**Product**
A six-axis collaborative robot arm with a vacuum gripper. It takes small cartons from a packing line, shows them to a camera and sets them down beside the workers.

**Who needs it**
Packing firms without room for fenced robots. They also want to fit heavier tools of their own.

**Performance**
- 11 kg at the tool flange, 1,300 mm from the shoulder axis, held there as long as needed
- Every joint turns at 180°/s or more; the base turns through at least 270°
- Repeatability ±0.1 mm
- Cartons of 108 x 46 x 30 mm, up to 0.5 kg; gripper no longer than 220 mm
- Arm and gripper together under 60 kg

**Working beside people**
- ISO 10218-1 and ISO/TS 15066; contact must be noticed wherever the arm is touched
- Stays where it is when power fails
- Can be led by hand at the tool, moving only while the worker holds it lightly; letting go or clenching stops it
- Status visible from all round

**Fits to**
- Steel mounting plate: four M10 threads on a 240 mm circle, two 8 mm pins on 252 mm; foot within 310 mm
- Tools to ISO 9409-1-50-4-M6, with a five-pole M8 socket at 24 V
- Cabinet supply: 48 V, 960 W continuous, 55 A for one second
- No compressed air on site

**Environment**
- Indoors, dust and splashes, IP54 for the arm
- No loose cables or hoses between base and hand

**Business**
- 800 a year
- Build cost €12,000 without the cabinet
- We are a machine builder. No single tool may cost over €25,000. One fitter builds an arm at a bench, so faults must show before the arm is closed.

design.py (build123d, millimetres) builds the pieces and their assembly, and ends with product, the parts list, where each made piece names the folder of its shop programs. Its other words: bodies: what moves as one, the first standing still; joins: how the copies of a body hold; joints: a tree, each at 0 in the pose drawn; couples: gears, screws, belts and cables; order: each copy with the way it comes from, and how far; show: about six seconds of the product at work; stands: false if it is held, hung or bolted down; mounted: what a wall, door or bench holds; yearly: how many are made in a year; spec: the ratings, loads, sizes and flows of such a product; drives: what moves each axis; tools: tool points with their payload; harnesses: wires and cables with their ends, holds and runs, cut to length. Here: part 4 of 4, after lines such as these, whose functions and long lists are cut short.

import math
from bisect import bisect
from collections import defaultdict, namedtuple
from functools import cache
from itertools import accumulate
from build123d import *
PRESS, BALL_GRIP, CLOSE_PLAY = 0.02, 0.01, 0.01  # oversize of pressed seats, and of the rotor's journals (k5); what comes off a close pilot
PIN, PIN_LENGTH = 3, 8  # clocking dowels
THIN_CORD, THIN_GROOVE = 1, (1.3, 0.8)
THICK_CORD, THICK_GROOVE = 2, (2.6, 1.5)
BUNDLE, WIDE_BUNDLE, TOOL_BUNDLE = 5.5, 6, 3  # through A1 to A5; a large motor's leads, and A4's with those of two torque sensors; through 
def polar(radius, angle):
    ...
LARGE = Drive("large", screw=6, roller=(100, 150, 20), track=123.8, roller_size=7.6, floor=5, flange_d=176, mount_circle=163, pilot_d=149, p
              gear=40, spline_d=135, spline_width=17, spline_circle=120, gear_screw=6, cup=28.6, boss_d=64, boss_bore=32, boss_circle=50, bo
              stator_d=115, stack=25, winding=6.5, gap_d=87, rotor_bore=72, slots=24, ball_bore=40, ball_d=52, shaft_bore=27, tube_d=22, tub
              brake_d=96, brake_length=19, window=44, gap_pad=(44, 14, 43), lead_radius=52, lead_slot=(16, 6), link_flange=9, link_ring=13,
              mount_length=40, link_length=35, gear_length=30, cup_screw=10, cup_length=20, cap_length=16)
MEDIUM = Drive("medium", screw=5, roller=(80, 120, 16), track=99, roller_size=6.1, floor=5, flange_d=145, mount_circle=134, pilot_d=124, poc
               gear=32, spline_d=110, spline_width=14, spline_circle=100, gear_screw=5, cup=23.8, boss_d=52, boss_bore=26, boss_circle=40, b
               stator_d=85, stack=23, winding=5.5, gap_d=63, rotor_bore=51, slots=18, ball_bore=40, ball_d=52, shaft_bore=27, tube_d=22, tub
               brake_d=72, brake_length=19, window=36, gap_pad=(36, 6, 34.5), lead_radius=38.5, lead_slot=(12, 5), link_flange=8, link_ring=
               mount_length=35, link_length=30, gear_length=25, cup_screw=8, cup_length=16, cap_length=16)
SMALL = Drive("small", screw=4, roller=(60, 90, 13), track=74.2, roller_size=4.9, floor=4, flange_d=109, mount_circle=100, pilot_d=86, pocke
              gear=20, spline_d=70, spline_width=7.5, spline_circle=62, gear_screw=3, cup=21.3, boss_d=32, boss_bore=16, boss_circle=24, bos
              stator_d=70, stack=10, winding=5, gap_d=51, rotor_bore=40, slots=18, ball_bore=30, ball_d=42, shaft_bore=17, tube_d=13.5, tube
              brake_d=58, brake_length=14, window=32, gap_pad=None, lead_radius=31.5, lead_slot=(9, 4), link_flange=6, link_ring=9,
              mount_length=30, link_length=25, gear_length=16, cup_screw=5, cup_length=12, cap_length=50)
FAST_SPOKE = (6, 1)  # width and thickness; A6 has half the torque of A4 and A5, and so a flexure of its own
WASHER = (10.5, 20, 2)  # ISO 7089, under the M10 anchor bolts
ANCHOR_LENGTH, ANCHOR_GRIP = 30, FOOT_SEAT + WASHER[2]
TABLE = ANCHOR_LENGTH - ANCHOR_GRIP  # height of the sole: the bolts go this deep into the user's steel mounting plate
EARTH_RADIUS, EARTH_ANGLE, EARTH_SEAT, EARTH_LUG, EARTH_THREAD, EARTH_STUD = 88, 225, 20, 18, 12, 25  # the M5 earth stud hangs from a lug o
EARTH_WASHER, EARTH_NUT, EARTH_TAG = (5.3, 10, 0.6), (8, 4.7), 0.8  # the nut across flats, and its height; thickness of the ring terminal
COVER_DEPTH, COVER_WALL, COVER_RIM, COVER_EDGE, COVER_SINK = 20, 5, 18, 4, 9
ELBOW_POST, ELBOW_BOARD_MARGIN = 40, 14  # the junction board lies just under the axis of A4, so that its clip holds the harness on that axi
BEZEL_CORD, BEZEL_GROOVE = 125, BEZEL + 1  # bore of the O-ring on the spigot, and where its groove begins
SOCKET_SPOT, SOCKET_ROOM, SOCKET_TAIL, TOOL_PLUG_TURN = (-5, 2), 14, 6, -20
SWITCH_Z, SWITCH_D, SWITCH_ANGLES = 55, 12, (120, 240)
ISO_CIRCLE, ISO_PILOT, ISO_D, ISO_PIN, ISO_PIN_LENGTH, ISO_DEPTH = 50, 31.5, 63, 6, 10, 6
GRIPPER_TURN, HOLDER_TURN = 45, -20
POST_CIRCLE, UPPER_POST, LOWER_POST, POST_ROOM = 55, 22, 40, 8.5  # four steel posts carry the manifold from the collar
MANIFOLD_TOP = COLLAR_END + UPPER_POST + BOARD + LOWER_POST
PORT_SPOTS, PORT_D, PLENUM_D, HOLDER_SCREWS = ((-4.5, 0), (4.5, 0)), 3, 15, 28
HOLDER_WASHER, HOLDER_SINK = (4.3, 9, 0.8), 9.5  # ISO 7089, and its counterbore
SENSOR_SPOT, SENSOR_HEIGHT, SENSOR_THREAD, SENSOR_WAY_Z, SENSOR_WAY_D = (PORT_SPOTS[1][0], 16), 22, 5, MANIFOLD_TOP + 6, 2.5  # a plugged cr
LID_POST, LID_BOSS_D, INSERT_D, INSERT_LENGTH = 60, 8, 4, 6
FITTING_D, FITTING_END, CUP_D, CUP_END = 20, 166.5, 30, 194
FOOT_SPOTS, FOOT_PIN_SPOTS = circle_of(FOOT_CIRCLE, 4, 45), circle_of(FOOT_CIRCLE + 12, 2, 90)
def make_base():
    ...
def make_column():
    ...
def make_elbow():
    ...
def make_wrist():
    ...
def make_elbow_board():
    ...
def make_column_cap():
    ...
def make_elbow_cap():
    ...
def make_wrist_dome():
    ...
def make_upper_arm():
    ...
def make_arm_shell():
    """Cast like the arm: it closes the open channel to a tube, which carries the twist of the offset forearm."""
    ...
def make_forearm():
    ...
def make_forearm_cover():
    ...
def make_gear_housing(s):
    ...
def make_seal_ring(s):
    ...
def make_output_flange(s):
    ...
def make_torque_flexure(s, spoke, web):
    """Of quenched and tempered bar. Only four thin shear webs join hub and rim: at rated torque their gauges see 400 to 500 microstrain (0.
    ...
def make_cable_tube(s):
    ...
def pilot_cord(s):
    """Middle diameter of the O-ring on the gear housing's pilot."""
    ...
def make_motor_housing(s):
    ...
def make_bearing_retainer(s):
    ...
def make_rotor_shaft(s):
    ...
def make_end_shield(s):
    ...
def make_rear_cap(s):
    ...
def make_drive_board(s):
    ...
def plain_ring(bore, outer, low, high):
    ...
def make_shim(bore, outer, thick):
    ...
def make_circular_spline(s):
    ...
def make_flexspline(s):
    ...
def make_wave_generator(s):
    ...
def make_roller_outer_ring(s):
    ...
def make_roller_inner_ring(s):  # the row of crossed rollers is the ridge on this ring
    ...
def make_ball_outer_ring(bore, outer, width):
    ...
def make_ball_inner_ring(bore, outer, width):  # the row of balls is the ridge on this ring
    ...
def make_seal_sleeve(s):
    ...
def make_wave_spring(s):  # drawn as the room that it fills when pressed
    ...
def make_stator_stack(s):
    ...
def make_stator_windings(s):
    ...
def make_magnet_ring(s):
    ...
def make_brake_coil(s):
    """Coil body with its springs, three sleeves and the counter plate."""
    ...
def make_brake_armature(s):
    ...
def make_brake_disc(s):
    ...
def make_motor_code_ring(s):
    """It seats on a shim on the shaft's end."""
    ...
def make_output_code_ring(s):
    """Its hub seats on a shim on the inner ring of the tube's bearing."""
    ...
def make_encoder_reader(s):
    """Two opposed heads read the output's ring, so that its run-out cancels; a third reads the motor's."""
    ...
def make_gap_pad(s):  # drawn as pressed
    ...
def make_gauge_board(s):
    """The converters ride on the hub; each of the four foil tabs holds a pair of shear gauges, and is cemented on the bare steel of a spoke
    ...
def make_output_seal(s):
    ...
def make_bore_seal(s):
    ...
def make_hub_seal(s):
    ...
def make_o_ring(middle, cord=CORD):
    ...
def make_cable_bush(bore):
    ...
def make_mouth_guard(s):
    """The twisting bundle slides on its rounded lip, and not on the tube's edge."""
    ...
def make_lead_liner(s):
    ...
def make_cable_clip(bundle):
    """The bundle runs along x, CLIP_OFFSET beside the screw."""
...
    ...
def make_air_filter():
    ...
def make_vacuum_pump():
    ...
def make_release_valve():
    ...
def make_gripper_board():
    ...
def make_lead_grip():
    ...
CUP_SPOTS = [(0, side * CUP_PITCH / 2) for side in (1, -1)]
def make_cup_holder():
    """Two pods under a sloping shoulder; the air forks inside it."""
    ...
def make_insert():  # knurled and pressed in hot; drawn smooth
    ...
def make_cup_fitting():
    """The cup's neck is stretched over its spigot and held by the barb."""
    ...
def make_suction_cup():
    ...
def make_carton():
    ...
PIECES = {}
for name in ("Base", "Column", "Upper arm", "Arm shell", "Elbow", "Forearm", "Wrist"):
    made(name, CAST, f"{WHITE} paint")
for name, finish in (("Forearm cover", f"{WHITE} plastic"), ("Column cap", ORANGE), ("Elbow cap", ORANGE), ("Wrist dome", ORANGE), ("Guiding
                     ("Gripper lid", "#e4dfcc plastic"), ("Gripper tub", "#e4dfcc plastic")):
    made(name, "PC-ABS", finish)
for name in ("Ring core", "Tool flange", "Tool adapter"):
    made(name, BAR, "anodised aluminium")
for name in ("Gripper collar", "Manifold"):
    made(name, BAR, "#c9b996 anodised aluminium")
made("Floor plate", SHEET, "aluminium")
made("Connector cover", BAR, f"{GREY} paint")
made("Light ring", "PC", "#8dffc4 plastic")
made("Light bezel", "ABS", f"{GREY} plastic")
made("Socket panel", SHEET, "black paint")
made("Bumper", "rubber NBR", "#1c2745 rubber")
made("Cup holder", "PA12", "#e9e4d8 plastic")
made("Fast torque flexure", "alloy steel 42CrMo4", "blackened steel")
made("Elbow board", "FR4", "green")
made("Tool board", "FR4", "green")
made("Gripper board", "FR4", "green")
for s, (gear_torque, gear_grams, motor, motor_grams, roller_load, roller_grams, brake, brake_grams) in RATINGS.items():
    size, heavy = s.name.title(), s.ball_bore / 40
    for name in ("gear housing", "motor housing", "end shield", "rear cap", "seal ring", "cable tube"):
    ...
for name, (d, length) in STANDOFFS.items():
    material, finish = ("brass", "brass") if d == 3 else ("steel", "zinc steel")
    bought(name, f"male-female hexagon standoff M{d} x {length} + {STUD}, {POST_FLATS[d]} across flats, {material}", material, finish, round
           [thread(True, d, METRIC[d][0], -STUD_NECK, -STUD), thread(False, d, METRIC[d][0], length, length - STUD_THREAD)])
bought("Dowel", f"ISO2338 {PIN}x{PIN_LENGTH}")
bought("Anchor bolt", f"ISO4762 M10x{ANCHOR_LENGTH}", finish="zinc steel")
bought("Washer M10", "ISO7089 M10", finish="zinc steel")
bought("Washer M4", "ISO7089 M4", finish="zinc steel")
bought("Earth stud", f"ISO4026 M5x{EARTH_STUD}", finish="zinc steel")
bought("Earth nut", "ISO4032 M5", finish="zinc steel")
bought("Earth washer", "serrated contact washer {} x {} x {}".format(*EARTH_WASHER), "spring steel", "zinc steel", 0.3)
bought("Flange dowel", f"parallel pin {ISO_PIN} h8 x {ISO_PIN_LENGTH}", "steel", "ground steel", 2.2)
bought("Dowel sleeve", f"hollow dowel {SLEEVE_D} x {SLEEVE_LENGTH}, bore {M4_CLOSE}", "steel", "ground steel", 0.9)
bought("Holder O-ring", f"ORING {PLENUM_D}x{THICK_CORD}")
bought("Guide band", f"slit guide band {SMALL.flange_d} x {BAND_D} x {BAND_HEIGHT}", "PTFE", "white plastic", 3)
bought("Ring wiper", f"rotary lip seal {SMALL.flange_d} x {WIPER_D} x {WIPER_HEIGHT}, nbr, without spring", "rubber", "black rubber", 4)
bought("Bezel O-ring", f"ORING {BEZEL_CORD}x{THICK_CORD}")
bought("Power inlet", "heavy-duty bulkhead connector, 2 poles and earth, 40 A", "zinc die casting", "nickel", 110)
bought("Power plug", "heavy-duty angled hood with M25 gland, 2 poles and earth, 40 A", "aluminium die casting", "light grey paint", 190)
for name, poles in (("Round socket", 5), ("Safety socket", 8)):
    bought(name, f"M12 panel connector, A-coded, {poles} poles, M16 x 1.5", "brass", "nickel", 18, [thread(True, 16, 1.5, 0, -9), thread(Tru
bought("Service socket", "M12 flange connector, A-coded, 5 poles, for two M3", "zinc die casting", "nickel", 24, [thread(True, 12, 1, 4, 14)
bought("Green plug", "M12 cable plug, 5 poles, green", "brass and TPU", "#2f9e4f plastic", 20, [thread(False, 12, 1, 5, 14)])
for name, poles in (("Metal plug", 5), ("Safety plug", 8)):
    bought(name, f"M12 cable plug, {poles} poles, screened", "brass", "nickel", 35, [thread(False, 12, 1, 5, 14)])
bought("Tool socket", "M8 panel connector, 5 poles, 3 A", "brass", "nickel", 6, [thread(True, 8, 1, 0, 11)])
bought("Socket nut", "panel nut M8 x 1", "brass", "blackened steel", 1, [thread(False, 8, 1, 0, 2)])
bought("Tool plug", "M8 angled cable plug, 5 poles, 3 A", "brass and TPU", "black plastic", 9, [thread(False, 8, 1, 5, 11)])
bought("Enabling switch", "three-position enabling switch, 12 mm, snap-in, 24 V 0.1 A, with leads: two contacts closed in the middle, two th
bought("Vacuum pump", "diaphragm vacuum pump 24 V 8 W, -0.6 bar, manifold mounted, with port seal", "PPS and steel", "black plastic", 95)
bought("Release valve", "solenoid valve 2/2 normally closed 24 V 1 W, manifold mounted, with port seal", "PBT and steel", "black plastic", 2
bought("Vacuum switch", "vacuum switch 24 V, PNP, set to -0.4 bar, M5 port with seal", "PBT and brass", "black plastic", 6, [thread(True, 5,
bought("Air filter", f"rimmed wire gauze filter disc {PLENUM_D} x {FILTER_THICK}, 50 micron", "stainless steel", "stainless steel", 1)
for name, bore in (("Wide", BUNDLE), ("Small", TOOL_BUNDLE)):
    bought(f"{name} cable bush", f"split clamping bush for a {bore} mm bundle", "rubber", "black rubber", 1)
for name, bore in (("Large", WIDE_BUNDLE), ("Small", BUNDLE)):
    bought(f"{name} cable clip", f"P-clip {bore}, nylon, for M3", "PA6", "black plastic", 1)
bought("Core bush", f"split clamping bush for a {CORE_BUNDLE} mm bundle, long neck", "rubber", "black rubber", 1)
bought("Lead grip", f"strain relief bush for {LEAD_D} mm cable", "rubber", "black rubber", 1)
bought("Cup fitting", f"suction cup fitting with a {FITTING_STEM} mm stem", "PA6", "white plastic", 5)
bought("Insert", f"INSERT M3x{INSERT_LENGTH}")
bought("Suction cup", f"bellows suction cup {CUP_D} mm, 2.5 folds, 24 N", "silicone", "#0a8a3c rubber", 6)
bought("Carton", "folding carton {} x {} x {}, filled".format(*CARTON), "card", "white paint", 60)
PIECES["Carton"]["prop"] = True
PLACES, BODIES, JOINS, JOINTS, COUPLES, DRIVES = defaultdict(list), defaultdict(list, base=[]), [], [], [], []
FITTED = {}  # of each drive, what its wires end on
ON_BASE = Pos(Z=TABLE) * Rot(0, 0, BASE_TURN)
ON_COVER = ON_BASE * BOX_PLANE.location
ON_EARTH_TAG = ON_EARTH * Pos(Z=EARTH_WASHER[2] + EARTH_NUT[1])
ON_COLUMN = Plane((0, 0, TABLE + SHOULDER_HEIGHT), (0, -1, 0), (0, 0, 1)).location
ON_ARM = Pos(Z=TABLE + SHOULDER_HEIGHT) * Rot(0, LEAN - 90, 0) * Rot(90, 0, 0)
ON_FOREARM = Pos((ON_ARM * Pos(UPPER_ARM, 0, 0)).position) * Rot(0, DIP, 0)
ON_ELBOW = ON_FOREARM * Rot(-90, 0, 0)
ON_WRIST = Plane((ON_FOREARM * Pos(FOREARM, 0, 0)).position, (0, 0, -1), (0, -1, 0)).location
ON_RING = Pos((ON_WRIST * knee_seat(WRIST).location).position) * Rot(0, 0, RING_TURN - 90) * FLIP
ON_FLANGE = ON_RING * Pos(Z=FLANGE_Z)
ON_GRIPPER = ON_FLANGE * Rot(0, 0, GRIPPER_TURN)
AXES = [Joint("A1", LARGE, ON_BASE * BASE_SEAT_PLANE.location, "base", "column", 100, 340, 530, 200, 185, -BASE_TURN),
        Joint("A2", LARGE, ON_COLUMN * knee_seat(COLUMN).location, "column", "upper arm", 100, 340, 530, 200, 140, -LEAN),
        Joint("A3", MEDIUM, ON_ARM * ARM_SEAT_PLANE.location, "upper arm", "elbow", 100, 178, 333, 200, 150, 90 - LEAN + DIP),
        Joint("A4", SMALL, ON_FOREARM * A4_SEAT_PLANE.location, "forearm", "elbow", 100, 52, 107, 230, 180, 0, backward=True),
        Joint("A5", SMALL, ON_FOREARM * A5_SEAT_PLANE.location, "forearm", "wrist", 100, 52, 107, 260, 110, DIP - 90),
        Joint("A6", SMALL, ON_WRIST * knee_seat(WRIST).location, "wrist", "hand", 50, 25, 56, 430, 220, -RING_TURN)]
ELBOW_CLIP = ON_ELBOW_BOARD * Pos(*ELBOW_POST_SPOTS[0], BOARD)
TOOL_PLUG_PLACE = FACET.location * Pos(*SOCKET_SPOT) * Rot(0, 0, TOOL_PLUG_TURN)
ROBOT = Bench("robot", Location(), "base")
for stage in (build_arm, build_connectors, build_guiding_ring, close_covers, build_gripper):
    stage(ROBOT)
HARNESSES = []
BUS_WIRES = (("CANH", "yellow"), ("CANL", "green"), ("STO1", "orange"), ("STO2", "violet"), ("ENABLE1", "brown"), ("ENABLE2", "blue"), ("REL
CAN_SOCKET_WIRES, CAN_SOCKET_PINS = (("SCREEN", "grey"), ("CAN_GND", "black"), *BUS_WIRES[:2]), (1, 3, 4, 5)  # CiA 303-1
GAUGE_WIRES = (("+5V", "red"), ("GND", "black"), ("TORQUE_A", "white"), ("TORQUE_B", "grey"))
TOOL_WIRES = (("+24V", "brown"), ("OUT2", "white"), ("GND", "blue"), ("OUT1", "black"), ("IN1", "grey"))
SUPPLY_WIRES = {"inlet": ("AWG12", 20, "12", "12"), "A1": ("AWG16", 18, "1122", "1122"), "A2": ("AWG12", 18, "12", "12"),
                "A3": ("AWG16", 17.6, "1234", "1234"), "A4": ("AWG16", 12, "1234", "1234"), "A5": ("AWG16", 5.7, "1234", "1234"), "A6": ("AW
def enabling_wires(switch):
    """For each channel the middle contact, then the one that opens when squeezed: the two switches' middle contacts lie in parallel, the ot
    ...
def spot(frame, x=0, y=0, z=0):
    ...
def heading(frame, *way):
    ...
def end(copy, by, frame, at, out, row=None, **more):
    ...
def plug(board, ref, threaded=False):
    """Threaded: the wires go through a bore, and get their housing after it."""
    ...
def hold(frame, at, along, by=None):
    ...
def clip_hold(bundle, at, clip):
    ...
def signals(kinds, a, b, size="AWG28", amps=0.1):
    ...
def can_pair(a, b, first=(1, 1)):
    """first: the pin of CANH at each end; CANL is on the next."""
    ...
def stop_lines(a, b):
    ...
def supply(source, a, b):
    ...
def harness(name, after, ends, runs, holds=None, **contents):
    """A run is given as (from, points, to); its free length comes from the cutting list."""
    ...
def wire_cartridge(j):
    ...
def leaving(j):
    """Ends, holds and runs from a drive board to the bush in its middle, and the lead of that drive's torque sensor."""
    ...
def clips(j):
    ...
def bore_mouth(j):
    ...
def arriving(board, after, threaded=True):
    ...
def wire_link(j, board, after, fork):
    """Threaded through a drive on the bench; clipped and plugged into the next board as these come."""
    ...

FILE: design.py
def wire_forearm():
    """The board of A4 lies deep in the forearm: all its plugs go in on the bench, and its two tails are reached in the elbow and under the forearm's cover."""
    a4 = AXES[3]
    board, bench, clip = (FITTED["A4"][name] for name in ("board", "bush", "elbow_clip"))
    ends, holds, runs = leaving(a4)
    junction = {name: plug("Elbow board-1", ref, True) | {"after": clip} for name, ref in (("elbow power", "J2"), ("elbow bus", "J4"), ("elbow torque", "J9"), ("elbow gauge", "J10"))}
    harness("A4 tail", bench, ends | junction | {"torque": plug(board, "J8", True)}, [*runs, ("torque", "bush"), ("bush", bore_mouth(a4), "clip"), ("gauge", "clip"), *(("clip", name) for name in junction)],
            holds | {"clip": clip_hold(WIDE_BUNDLE, ELBOW_CLIP, clip) | {"after": clip}},
            wires=supply("A3", "elbow power", "power") + signals(BUS_WIRES, "elbow bus", "bus") + signals(GAUGE_WIRES, "elbow torque", "torque") + signals(GAUGE_WIRES, "gauge", "elbow gauge"))
    far = arriving(FITTED["A5"]["board"], "@A5 drive", False)
    del far["torque"]
    harness("A4 link", bench, {"power": plug(board, "J1"), "bus": plug(board, "J3")} | far, [("power", "gather"), ("bus", "gather"), ("gather", "clip1"), ("clip1", "fork"), *(("fork", name) for name in far)],
            clips(a4) | {"gather": hold(ON_FOREARM, (275, 45, 0), (1, 0.7, 0)), "fork": hold(ON_FOREARM, (460, 175, 0), (1, 0.8, 0))},
            wires=supply("A4", "power", "power in") + signals(BUS_WIRES, "bus", "bus in"))


def wire_base():
    first, inward = FITTED["A1"], (0, 0, -1)
    sockets = {"fieldbus": "Round socket-1", "safety": "Safety socket-1", "service": "Service socket-1"}
    ends = {"inlet": end("Power inlet-1", "screw", ON_COVER, (*INLET_SPOT, COVER_DEPTH - 12), inward, (0, 1, 0), pitch=8),
            "earth": end("Earth stud-1", "ring M5", ON_EARTH_TAG, (0, 0, 0), (-0.3, -1, 0), (0, 0, 1)),
            "power": plug(first["board"], "J1"), **{f"{name} in": plug(first["board"], ref) for name, ref in zip(sockets, ("J9", "J3", "J10"))},
            **{name: end(copy, "solder", ON_COVER, (*at, COVER_DEPTH - 9), inward, (1, 0, 0), pitch=1.5) for (name, copy), at in zip(sockets.items(), ROUND_SOCKET_SPOTS)}}
    harness("Base", "@connector panel", ends, [("inlet", spot(ON_BASE, -80, -8, 35), "power"), ("inlet", "earth"), *(run for name in sockets for run in ((name, "fork"), ("fork", f"{name} in")))],
            {"fork": hold(ON_BASE, (-92, 18, 42), (1, 0, -1))},
            wires=[*supply("inlet", "inlet", "power"), ["PE", "inlet.3", "earth.1", "2.5 mm2 silicone green-yellow"], *stop_lines("safety", "safety in"),
                   *([net, f"{name}.{pin}", f"{name} in.{i}", f"AWG28 PTFE flex {colour}", 0.1] for name in ("fieldbus", "service") for i, (pin, (net, colour)) in enumerate(zip(CAN_SOCKET_PINS, CAN_SOCKET_WIRES[:2]), 1))],
            cables=[can_pair(name, f"{name} in", (CAN_SOCKET_PINS[2], 3)) for name in ("fieldbus", "service")])
    gland = ON_COVER * Pos(*INLET_SPOT, COVER_DEPTH) * GLAND_PLANE.offset(GLAND_END).location
    mouths = [ON_COVER * Pos(*at, COVER_DEPTH + M12_PLUG_END) for at in ROUND_SOCKET_SPOTS]
    for name, socket, drawn, by, mouth, kind, d, y in (("Power", "Power inlet-1", "Power plug-1", "heavy-duty", gland, "3x4 grey cable", 12, -230),
                                                      ("Fieldbus", sockets["fieldbus"], "Green plug-1", "M12 5", mouths[0], "4x0.34 screened green cable", 6.5, -150),
                                                      ("Safety", sockets["safety"], "Safety plug-1", "M12 8", mouths[1], "8x0.14 grey cable", 6, -175),
                                                      ("Service", sockets["service"], "Metal plug-1", "M12 5", mouths[2], "4x0.34 screened grey cable", 6, -195)):
        harness(f"{name} cable", drawn, {"robot": end(socket, by, mouth, (0, 0, 0), (0, 0, 1), drawn=drawn), "cabinet": {"by": "open", "at": [-370, y, TABLE + d / 2 + 0.5], "out": [1, 0, 0]}},
                [("robot", "cabinet")], cables=[{"kind": kind, "d": d, "from": "robot", "to": "cabinet", "amps": SUPPLY_WIRES["inlet"][1] if name == "Power" else 0.1}])


def wire_hand():
    inward, facet = (0, 0, -1), ON_RING * FACET.location
    harness("Tool socket", "Tool flange-1", {"socket": end("Tool socket-1", "solder", facet, (*SOCKET_SPOT, -SOCKET_TAIL), inward, (1, 0, 0), pitch=1.5), "board": plug("Tool board-1", "J2")},
            [("socket", spot(ON_RING, *polar(48, 50), 66), "board")], wires=signals(TOOL_WIRES, "socket", "board", "AWG26", 0.4))
    for i, (angle, ref, turn) in enumerate(zip(SWITCH_ANGLES, ("J4", "J5"), (-30, 30)), 1):
        harness(f"Enabling switch {i}", "Tool flange-1", {"switch": end(f"Enabling switch-{i}", "lead", ON_RING * ring_side(SWITCH_Z, angle).location, (0, 0, -13), inward, (1, 0, 0), pitch=1), "board": plug("Tool board-1", ref)},
                [("switch", spot(ON_RING, *polar(49, angle + turn), 68), "board")], wires=signals(enabling_wires(i), "switch", "board"))
    entry = ON_GRIPPER * LEAD_PLANE.location
    harness("Gripper", "Gripper board-1", {"flange": end("Tool socket-1", "M8 5", ON_RING * TOOL_PLUG_PLACE, (TOOL_PLUG_TAIL, 0, TOOL_PLUG_BEND), (0, 0, 1), drawn="Tool plug-1", after="Tool plug-1", fitted_in_place=True,
                                                         exit=heading(ON_RING * TOOL_PLUG_PLACE, 1, 0, 0)),
                                           "cores": {"by": "strip", "at": spot(entry, z=-16), "along": heading(entry, 0, 0, 1), "body": "hand"}, "board": plug("Gripper board-1", "J1", True)},
            [("flange", *(spot(ON_GRIPPER, *at) for at in LEAD_LOOP), "grip"), ("grip", "cores"), ("cores", "board")], {"grip": hold(entry, (0, 0, -1), inward, "Lead grip-1")},
            cables=[{"kind": "5x0.14 black cable", "d": LEAD_D, "from": "flange", "to": "cores", "cores": [[net, str(pin), str(pin), colour, 0.4] for pin, (net, colour) in enumerate(TOOL_WIRES, 1)]}],
            wires=signals(TOOL_WIRES, "cores", "board", "AWG26", 0.4))
    for name, ref, net, at in (("Vacuum pump", "J2", "PUMP", (-14, -12, 54)), ("Release valve", "J3", "VALVE", (8.5, -7.5, 56))):
        harness(name, "Gripper board-1", {"coil": end(f"{name}-1", "lead", ON_GRIPPER, at, (0, -1, 0), (0, 0, 1), pitch=1.5), "board": plug("Gripper board-1", ref)},
                [("coil", spot(ON_GRIPPER, at[0], -37, GRIPPER_BOARD_Z), "board")], wires=signals((("FUSED", "red"), (net, "black")), "coil", "board", "AWG26", 0.35))
    harness("Vacuum switch", "Gripper board-1", {"switch": end("Vacuum switch-1", "lead", ON_GRIPPER, (*SENSOR_SPOT, MANIFOLD_TOP - SENSOR_HEIGHT), inward, (1, 0, 0), pitch=1.2), "board": plug("Gripper board-1", "J4")},
            [("switch", spot(ON_GRIPPER, 8, 37, GRIPPER_BOARD_Z), "board")], wires=signals((("FUSED", "brown"), ("GND", "blue"), ("IN1", "black")), "switch", "board"))


GAUGE_LEADS = {"A1": 210, "A2": 30, "A3": 30, "A4": 220, "A5": 220, "A6": 205}  # where each leaves its sensor
ROUND_THE_BRIDGE = ((28, -53), (8, -56))  # the large motors' leads come to their terminal block lying flat
LEAD_LOOP = ((62, -22, 17), (57, 15, 22), (45, 48, 19), (15, 68, 11), (-20, 84, 18))
# Cutting list: the free length of each run
CUT_LENGTHS = {"A1 motor": [80, 85], "A1 brake": [55], "A1 encoders": [55], "A2 motor": [80, 85], "A2 brake": [55], "A2 encoders": [60], "A3 motor": [110], "A3 brake": [55], "A3 encoders": [45],
               "A4 motor": [95], "A4 brake": [55], "A4 encoders": [38], "A5 motor": [95], "A5 brake": [55], "A5 encoders": [38], "A6 motor": [95], "A6 brake": [55], "A6 encoders": [38],
               "A1 link": [54, 30, 235, 60, 35, 32, 45, 55], "A2 link": [56, 30, 235, 65, 120, 130, 130, 120, 21, 70, 70], "A3 link": [43, 30, 210, 90, 60, 46, 50, 55],
               "A4 tail": [44, 30, 36, 166, 65, 65, 60, 65, 50], "A4 link": [52, 65, 165, 80, 60, 65], "A5 link": [41, 30, 170, 50, 33, 33, 45, 50], "A6 link": [39, 30, 180, 65, 35, 30, 29],
               "Base": [185, 165, 120, 65, 70, 80, 65, 65], "Power cable": [265],
               "Fieldbus cable": [265], "Safety cable": [230], "Service cable": [245], "Tool socket": [95], "Enabling switch 1": [70], "Enabling switch 2": [70], "Gripper": [240, 15, 42], "Vacuum pump": [55],
               "Release valve": [60], "Vacuum switch": [50]}

for joint in AXES:
    wire_cartridge(joint)
wire_link(AXES[0], FITTED["A2"]["board"], "@A2 drive", hold(ON_COLUMN, (-80, -12, -50), (0.2, 0.2, 1)))
wire_link(AXES[1], FITTED["A3"]["board"], "@A3 drive", hold(ON_ARM, (510, 0, 212), (1, 0, 0.8)))
wire_link(AXES[2], "Elbow board-1", "Elbow board-1", hold(ON_ELBOW, (-58, -8, 5), (0.4, 0.2, 1)))
wire_forearm()
wire_link(AXES[4], FITTED["A6"]["board"], "@A6 drive", hold(ON_WRIST, (-48, -6, -14), (1, 0.3, 0.2)))
wire_link(AXES[5], "Tool board-1", "Tool board-1", hold(ON_RING * CORE_BUSH_PLANE.location, (0, 0, -3.5), (0, 0, 1), "Core bush-1"))
wire_base()
wire_hand()


def copies(name, piece):
    return [place * piece for place in PLACES[name]]


if __name__ == "__main__":
    assembly = Compound(children=[
        *copies("Base", make_base()),  # Base
        *copies("Floor plate", make_floor_plate()),  # Floor plate
        *copies("Connector cover", make_connector_cover()),  # Connector cover
        *copies("Power inlet", make_power_inlet()),  # Power inlet
        *copies("Power plug", make_power_plug()),  # Power plug
        *copies("Round socket", make_round_socket()),  # Round socket
        *copies("Safety socket", make_round_socket()),  # Safety socket
        *copies("Service socket", make_service_socket()),  # Service socket
        *copies("Column", make_column()),  # Column
        *copies("Column cap", make_column_cap()),  # Column cap
        *copies("Upper arm", make_upper_arm()),  # Upper arm
        *copies("Arm shell", make_arm_shell()),  # Arm shell
        *copies("Elbow", make_elbow()),  # Elbow
        *copies("Elbow cap", make_elbow_cap()),  # Elbow cap
        *copies("Elbow board", make_elbow_board()),  # Elbow board
        *copies("Elbow standoff", make_standoff(3, ELBOW_POST)),  # Elbow standoff
        *copies("Forearm", make_forearm()),  # Forearm
        *copies("Forearm cover", make_forearm_cover()),  # Forearm cover
        *copies("Wrist", make_wrist()),  # Wrist
        *copies("Wrist dome", make_wrist_dome()),  # Wrist dome
        *copies("Ring core", make_ring_core()),  # Ring core
        *copies("Core bush", make_core_bush()),  # Core bush
        *copies("Tool board", make_tool_board()),  # Tool board
        *copies("Tool flange", make_tool_flange()),  # Tool flange
        *copies("Guiding ring", make_guiding_ring()),  # Guiding ring
        *copies("Light ring", make_light_ring()),  # Light ring
        *copies("Light bezel", make_light_bezel()),  # Light bezel
        *copies("Guide band", make_guide_band()),  # Guide band
        *copies("Ring wiper", make_ring_wiper()),  # Ring wiper
        *copies("Socket panel", make_socket_panel()),  # Socket panel
        *copies("Tool socket", make_tool_socket()),  # Tool socket
        *copies("Socket nut", make_socket_nut()),  # Socket nut
        *copies("Tool plug", make_tool_plug()),  # Tool plug
        *copies("Enabling switch", make_enabling_switch()),  # Enabling switch
        *copies("Tool adapter", make_tool_adapter()),  # Tool adapter
        *copies("Gripper collar", make_gripper_collar()),  # Gripper collar
        *copies("Gripper lid", make_gripper_lid()),  # Gripper lid
        *copies("Gripper tub", make_gripper_tub()),  # Gripper tub
        *copies("Bumper", make_bumper()),  # Bumper
        *copies("Manifold", make_manifold()),  # Manifold
        *copies("Vacuum pump", make_vacuum_pump()),  # Vacuum pump
        *copies("Release valve", make_release_valve()),  # Release valve
        *copies("Vacuum switch", make_vacuum_switch()),  # Vacuum switch
        *copies("Air filter", make_air_filter()),  # Air filter
        *copies("Gripper board", make_gripper_board()),  # Gripper board
        *copies("Lead grip", make_lead_grip()),  # Lead grip
        *copies("Cup holder", make_cup_holder()),  # Cup holder
        *copies("Insert", make_insert()),  # Insert
        *copies("Cup fitting", make_cup_fitting()),  # Cup fitting
        *copies("Suction cup", make_suction_cup()),  # Suction cup
        *copies("Carton", make_carton()),  # Carton
        *copies("Green plug", make_round_plug()),  # Green plug
        *copies("Metal plug", make_round_plug()),  # Metal plug
        *copies("Safety plug", make_round_plug()),  # Safety plug
        *copies("Bezel O-ring", make_o_ring(BEZEL_CORD + THICK_CORD, THICK_CORD)),  # Bezel O-ring
        *copies("Holder O-ring", make_o_ring(PLENUM_D + THICK_CORD, THICK_CORD)),  # Holder O-ring
        *copies("Large gear housing", make_gear_housing(LARGE)),  # Large gear housing
        *copies("Large seal ring", make_seal_ring(LARGE)),  # Large seal ring
        *copies("Large output flange", make_output_flange(LARGE)),  # Large output flange
        *copies("Large torque flexure", make_torque_flexure(LARGE, *LARGE.spoke)),  # Large torque flexure
        *copies("Large cable tube", make_cable_tube(LARGE)),  # Large cable tube
        *copies("Large motor housing", make_motor_housing(LARGE)),  # Large motor housing
        *copies("Large rotor shaft", make_rotor_shaft(LARGE)),  # Large rotor shaft
        *copies("Large end shield", make_end_shield(LARGE)),  # Large end shield
        *copies("Large rear cap", make_rear_cap(LARGE)),  # Large rear cap
        *copies("Large gap pad", make_gap_pad(LARGE)),  # Large gap pad
        *copies("Large drive board", make_drive_board(LARGE)),  # Large drive board
        *copies("Large circular spline", make_circular_spline(LARGE)),  # Large circular spline
        *copies("Large flexspline", make_flexspline(LARGE)),  # Large flexspline
        *copies("Large wave generator", make_wave_generator(LARGE)),  # Large wave generator
        *copies("Large roller outer ring", make_roller_outer_ring(LARGE)),  # Large roller outer ring
        *copies("Large roller inner ring", make_roller_inner_ring(LARGE)),  # Large roller inner ring
        *copies("Large outer shim", make_shim(*LARGE.shims["outer"])),  # Large outer shim
        *copies("Large inner shim", make_shim(*LARGE.shims["inner"])),  # Large inner shim
        *copies("Large stator stack", make_stator_stack(LARGE)),  # Large stator stack
        *copies("Large stator windings", make_stator_windings(LARGE)),  # Large stator windings
        *copies("Large magnet ring", make_magnet_ring(LARGE)),  # Large magnet ring
        *copies("Large brake coil", make_brake_coil(LARGE)),  # Large brake coil
        *copies("Large brake armature", make_brake_armature(LARGE)),  # Large brake armature
        *copies("Large brake disc", make_brake_disc(LARGE)),  # Large brake disc
        *copies("Large encoder reader", make_encoder_reader(LARGE)),  # Large encoder reader
        *copies("Large gauge board", make_gauge_board(LARGE)),  # Large gauge board
        *copies("Large output seal", make_output_seal(LARGE)),  # Large output seal
        *copies("Large hub seal", make_hub_seal(LARGE)),  # Large hub seal
        *copies("Large lead liner", make_lead_liner(LARGE)),  # Large lead liner
        *copies("Large cable clip", make_cable_clip(WIDE_BUNDLE)),  # Large cable clip
        *copies("Large ball outer ring", make_ball_outer_ring(*LARGE.ball_bearing)),  # Large ball outer ring
        *copies("Large ball inner ring", make_ball_inner_ring(*LARGE.ball_bearing)),  # Large ball inner ring
        *copies("Large tail outer ring", make_ball_outer_ring(*LARGE.tail_bearing)),  # Large tail outer ring
        *copies("Large tail inner ring", make_ball_inner_ring(*LARGE.tail_bearing)),  # Large tail inner ring
        *copies("Large bearing retainer", make_bearing_retainer(LARGE)),  # Large bearing retainer
        *copies("Large seal sleeve", make_seal_sleeve(LARGE)),  # Large seal sleeve
        *copies("Large wave spring", make_wave_spring(LARGE)),  # Large wave spring
        *copies("Large bore seal", make_bore_seal(LARGE)),  # Large bore seal
        *copies("Large mouth guard", make_mouth_guard(LARGE)),  # Large mouth guard
        *copies("Large motor code ring", make_motor_code_ring(LARGE)),  # Large motor code ring
        *copies("Large output code ring", make_output_code_ring(LARGE)),  # Large output code ring
        *copies("Large motor shim", make_shim(*LARGE.shims["motor"])),  # Large motor shim
        *copies("Large output shim", make_shim(*LARGE.shims["output"])),  # Large output shim
        *copies("Large pilot O-ring", make_o_ring(pilot_cord(LARGE))),  # Large pilot O-ring
        *copies("Large face O-ring", make_o_ring(LARGE.spline_d + THIN_CORD, THIN_CORD)),  # Large face O-ring
        *copies("Medium gear housing", make_gear_housing(MEDIUM)),  # Medium gear housing
        *copies("Medium seal ring", make_seal_ring(MEDIUM)),  # Medium seal ring
        *copies("Medium output flange", make_output_flange(MEDIUM)),  # Medium output flange
        *copies("Medium torque flexure", make_torque_flexure(MEDIUM, *MEDIUM.spoke)),  # Medium torque flexure
        *copies("Medium cable tube", make_cable_tube(MEDIUM)),  # Medium cable tube
        *copies("Medium motor housing", make_motor_housing(MEDIUM)),  # Medium motor housing
        *copies("Medium rotor shaft", make_rotor_shaft(MEDIUM)),  # Medium rotor shaft
        *copies("Medium end shield", make_end_shield(MEDIUM)),  # Medium end shield
        *copies("Medium rear cap", make_rear_cap(MEDIUM)),  # Medium rear cap

        *copies("Medium gap pad", make_gap_pad(MEDIUM)),  # Medium gap pad
        *copies("Medium drive board", make_drive_board(MEDIUM)),  # Medium drive board
        *copies("Medium circular spline", make_circular_spline(MEDIUM)),  # Medium circular spline
        *copies("Medium flexspline", make_flexspline(MEDIUM)),  # Medium flexspline
        *copies("Medium wave generator", make_wave_generator(MEDIUM)),  # Medium wave generator
        *copies("Medium roller outer ring", make_roller_outer_ring(MEDIUM)),  # Medium roller outer ring
        *copies("Medium roller inner ring", make_roller_inner_ring(MEDIUM)),  # Medium roller inner ring
        *copies("Medium outer shim", make_shim(*MEDIUM.shims["outer"])),  # Medium outer shim
        *copies("Medium inner shim", make_shim(*MEDIUM.shims["inner"])),  # Medium inner shim
        *copies("Medium stator stack", make_stator_stack(MEDIUM)),  # Medium stator stack
        *copies("Medium stator windings", make_stator_windings(MEDIUM)),  # Medium stator windings
        *copies("Medium magnet ring", make_magnet_ring(MEDIUM)),  # Medium magnet ring
        *copies("Medium brake coil", make_brake_coil(MEDIUM)),  # Medium brake coil
        *copies("Medium brake armature", make_brake_armature(MEDIUM)),  # Medium brake armature
        *copies("Medium brake disc", make_brake_disc(MEDIUM)),  # Medium brake disc
        *copies("Medium encoder reader", make_encoder_reader(MEDIUM)),  # Medium encoder reader
        *copies("Medium gauge board", make_gauge_board(MEDIUM)),  # Medium gauge board
        *copies("Medium output seal", make_output_seal(MEDIUM)),  # Medium output seal
        *copies("Medium hub seal", make_hub_seal(MEDIUM)),  # Medium hub seal
        *copies("Medium lead liner", make_lead_liner(MEDIUM)),  # Medium lead liner
        *copies("Medium pilot O-ring", make_o_ring(pilot_cord(MEDIUM))),  # Medium pilot O-ring
        *copies("Medium face O-ring", make_o_ring(MEDIUM.spline_d + THIN_CORD, THIN_CORD)),  # Medium face O-ring
        *copies("Small gear housing", make_gear_housing(SMALL)),  # Small gear housing
        *copies("Small seal ring", make_seal_ring(SMALL)),  # Small seal ring
        *copies("Small output flange", make_output_flange(SMALL)),  # Small output flange
        *copies("Small torque flexure", make_torque_flexure(SMALL, *SMALL.spoke)),  # Small torque flexure
        *copies("Small cable tube", make_cable_tube(SMALL)),  # Small cable tube
        *copies("Small motor housing", make_motor_housing(SMALL)),  # Small motor housing
        *copies("Small rotor shaft", make_rotor_shaft(SMALL)),  # Small rotor shaft
        *copies("Small end shield", make_end_shield(SMALL)),  # Small end shield
        *copies("Small rear cap", make_rear_cap(SMALL)),  # Small rear cap
        *copies("Small drive board", make_drive_board(SMALL)),  # Small drive board
        *copies("Small circular spline", make_circular_spline(SMALL)),  # Small circular spline
        *copies("Small flexspline", make_flexspline(SMALL)),  # Small flexspline
        *copies("Small wave generator", make_wave_generator(SMALL)),  # Small wave generator
        *copies("Small roller outer ring", make_roller_outer_ring(SMALL)),  # Small roller outer ring
        *copies("Small roller inner ring", make_roller_inner_ring(SMALL)),  # Small roller inner ring
        *copies("Small outer shim", make_shim(*SMALL.shims["outer"])),  # Small outer shim
        *copies("Small inner shim", make_shim(*SMALL.shims["inner"])),  # Small inner shim
        *copies("Small stator stack", make_stator_stack(SMALL)),  # Small stator stack
        *copies("Small stator windings", make_stator_windings(SMALL)),  # Small stator windings
        *copies("Small magnet ring", make_magnet_ring(SMALL)),  # Small magnet ring
        *copies("Small brake coil", make_brake_coil(SMALL)),  # Small brake coil
        *copies("Small brake armature", make_brake_armature(SMALL)),  # Small brake armature
        *copies("Small brake disc", make_brake_disc(SMALL)),  # Small brake disc
        *copies("Small encoder reader", make_encoder_reader(SMALL)),  # Small encoder reader
        *copies("Small gauge board", make_gauge_board(SMALL)),  # Small gauge board
        *copies("Small output seal", make_output_seal(SMALL)),  # Small output seal
        *copies("Small hub seal", make_hub_seal(SMALL)),  # Small hub seal
        *copies("Small cable bush", make_cable_bush(TOOL_BUNDLE)),  # Small cable bush
        *copies("Wide cable bush", make_cable_bush(BUNDLE)),  # Wide cable bush
        *copies("Small lead liner", make_lead_liner(SMALL)),  # Small lead liner
        *copies("Small cable clip", make_cable_clip(BUNDLE)),  # Small cable clip
        *copies("Small ball outer ring", make_ball_outer_ring(*SMALL.ball_bearing)),  # Small ball outer ring
        *copies("Small ball inner ring", make_ball_inner_ring(*SMALL.ball_bearing)),  # Small ball inner ring
        *copies("Small tail outer ring", make_ball_outer_ring(*SMALL.tail_bearing)),  # Small tail outer ring
        *copies("Small tail inner ring", make_ball_inner_ring(*SMALL.tail_bearing)),  # Small tail inner ring
        *copies("Small bearing retainer", make_bearing_retainer(SMALL)),  # Small bearing retainer
        *copies("Small seal sleeve", make_seal_sleeve(SMALL)),  # Small seal sleeve
        *copies("Small wave spring", make_wave_spring(SMALL)),  # Small wave spring
        *copies("Small bore seal", make_bore_seal(SMALL)),  # Small bore seal
        *copies("Small mouth guard", make_mouth_guard(SMALL)),  # Small mouth guard
        *copies("Small motor code ring", make_motor_code_ring(SMALL)),  # Small motor code ring
        *copies("Small output code ring", make_output_code_ring(SMALL)),  # Small output code ring
        *copies("Small motor shim", make_shim(*SMALL.shims["motor"])),  # Small motor shim
        *copies("Small output shim", make_shim(*SMALL.shims["output"])),  # Small output shim
        *copies("Small pilot O-ring", make_o_ring(pilot_cord(SMALL))),  # Small pilot O-ring
        *copies("Small face O-ring", make_o_ring(SMALL.spline_d + THIN_CORD, THIN_CORD)),  # Small face O-ring
        *copies("Fast torque flexure", make_torque_flexure(SMALL, *FAST_SPOKE)),  # Fast torque flexure
        *copies("Fast circular spline", make_circular_spline(SMALL)),  # Fast circular spline
        *copies("Fast flexspline", make_flexspline(SMALL)),  # Fast flexspline
        *copies("Fast wave generator", make_wave_generator(SMALL)),  # Fast wave generator
        *copies("Standoff 22", make_standoff(4, UPPER_POST)),  # Standoff 22
        *copies("Standoff 25", make_standoff(3, SMALL.post)),  # Standoff 25
        *copies("Standoff 30", make_standoff(3, LARGE.post)),  # Standoff 30
        *copies("Standoff 40", make_standoff(4, LOWER_POST)),  # Standoff 40
        *copies("Standoff 60", make_standoff(3, LID_POST)),  # Standoff 60
        *copies("Dowel", make_dowel(PIN, PIN_LENGTH)),  # Dowel
        *copies("Dowel sleeve", make_dowel_sleeve()),  # Dowel sleeve
        *copies("Flange dowel", make_dowel(ISO_PIN - CLOSE_PLAY, ISO_PIN_LENGTH)),  # Flange dowel
        *copies("Anchor bolt", make_screw(10, ANCHOR_LENGTH)),  # Anchor bolt
        *copies("Washer M10", plain_ring(*WASHER[:2], 0, WASHER[2])),  # Washer M10
        *copies("Washer M4", make_shim(*HOLDER_WASHER)),  # Washer M4
        *copies("Earth stud", make_set_screw(5, EARTH_STUD)),  # Earth stud
        *copies("Earth nut", make_nut(5, *EARTH_NUT)),  # Earth nut
        *copies("Earth washer", make_shim(*EARTH_WASHER)),  # Earth washer
        *copies("Button screw M2.5x6", make_button_screw(2.5, 6)),  # Button screw M2.5x6
        *copies("Button screw M2.5x8", make_button_screw(2.5, 8)),  # Button screw M2.5x8
        *copies("Button screw M3x8", make_button_screw(3, 8)),  # Button screw M3x8
        *copies("Button screw M4x10", make_button_screw(4, 10)),  # Button screw M4x10
        *copies("Screw M3x8", make_screw(3, 8)),  # Screw M3x8
        *copies("Screw M3x10", make_screw(3, 10)),  # Screw M3x10
        *copies("Screw M3x12", make_screw(3, 12)),  # Screw M3x12
        *copies("Screw M3x16", make_screw(3, 16)),  # Screw M3x16
        *copies("Screw M3x20", make_screw(3, 20)),  # Screw M3x20
        *copies("Screw M3x25", make_screw(3, 25)),  # Screw M3x25
        *copies("Screw M3x50", make_screw(3, 50)),  # Screw M3x50
        *copies("Screw M4x8", make_screw(4, 8)),  # Screw M4x8
        *copies("Screw M4x10", make_screw(4, 10)),  # Screw M4x10
        *copies("Screw M4x16", make_screw(4, 16)),  # Screw M4x16
        *copies("Screw M4x20", make_screw(4, 20)),  # Screw M4x20
        *copies("Screw M4x25", make_screw(4, 25)),  # Screw M4x25
        *copies("Screw M4x30", make_screw(4, 30)),  # Screw M4x30
        *copies("Screw M5x12", make_screw(5, 12)),  # Screw M5x12
        *copies("Screw M5x25", make_screw(5, 25)),  # Screw M5x25
        *copies("Screw M5x30", make_screw(5, 30)),  # Screw M5x30
        *copies("Screw M5x35", make_screw(5, 35)),  # Screw M5x35
        *copies("Screw M6x12", make_screw(6, 12)),  # Screw M6x12
        *copies("Screw M6x30", make_screw(6, 30)),  # Screw M6x30
        *copies("Screw M6x35", make_screw(6, 35)),  # Screw M6x35
        *copies("Screw M6x40", make_screw(6, 40)),  # Screw M6x40
        *copies("Screw M8x16", make_screw(8, 16)),  # Screw M8x16
        *copies("Screw M10x20", make_screw(10, 20)),  # Screw M10x20
        *copies("Set screw M2.5x5", make_set_screw(2.5, 5)),  # Set screw M2.5x5
        *copies("Set screw M3x4", make_set_screw(3, 4)),  # Set screw M3x4
        *copies("Sunk screw M3x6", make_sunk_screw(3, 6)),  # Sunk screw M3x6
        *copies("Sunk screw M4x12", make_sunk_screw(4, 12)),  # Sunk screw M4x12
    ])

product = {
    "name": "Six-axis collaborative robot arm with vacuum gripper",
    "yearly": 800,
    "pieces": PIECES,
    "bodies": dict(BODIES),
    "joins": JOINS,
    "joints": JOINTS,
    "couples": COUPLES,
    "drives": DRIVES,
    "tools": [{"on": "Tool flange-1", "at": list(ON_FLANGE.position), "payload_kg": 11}],
    "harnesses": HARNESSES,
    "order": ROBOT.steps,
    "stands": False,
    "mounted": ["Base-1", *(f"Anchor bolt-{i + 1}" for i in range(len(FOOT_SPOTS)))],  # the threads and the two pins belong to the mounting plate
    "show": [{"move": {"A2": 12, "A3": -18, "A5": -30}, "seconds": 1},
             {"move": {"A1": -75, "A2": -12, "A3": -45, "A4": 60, "A5": 15, "A6": 110}, "seconds": 1.5},
             {"move": {"A1": -75, "A2": -12, "A3": -45, "A4": -60, "A5": -10, "A6": -115}, "seconds": 1.2},
             {"move": {"A1": -60, "A2": -22, "A3": -28, "A4": 0, "A5": -6, "A6": 0}, "seconds": 1.2},
             {"move": {"A1": 0, "A2": 0, "A3": 0, "A5": 0}, "seconds": 1.3}],
    "spec": {"grams": 46900,
             "volts": 48, "watts": 960, "mates": [["Tool flange-1", f"PCD {ISO_CIRCLE}"]],
             "flows": [{"of": "air", "bar": 0.6, "in": list((ON_GRIPPER * Rot(0, 0, HOLDER_TURN) * Pos(*spot, FITTING_END)).position),
                        "out": list((ON_GRIPPER * Pos(*PORT_SPOTS[0], MANIFOLD_TOP + 2)).position), "bore": 2.5} for spot in CUP_SPOTS]},
}
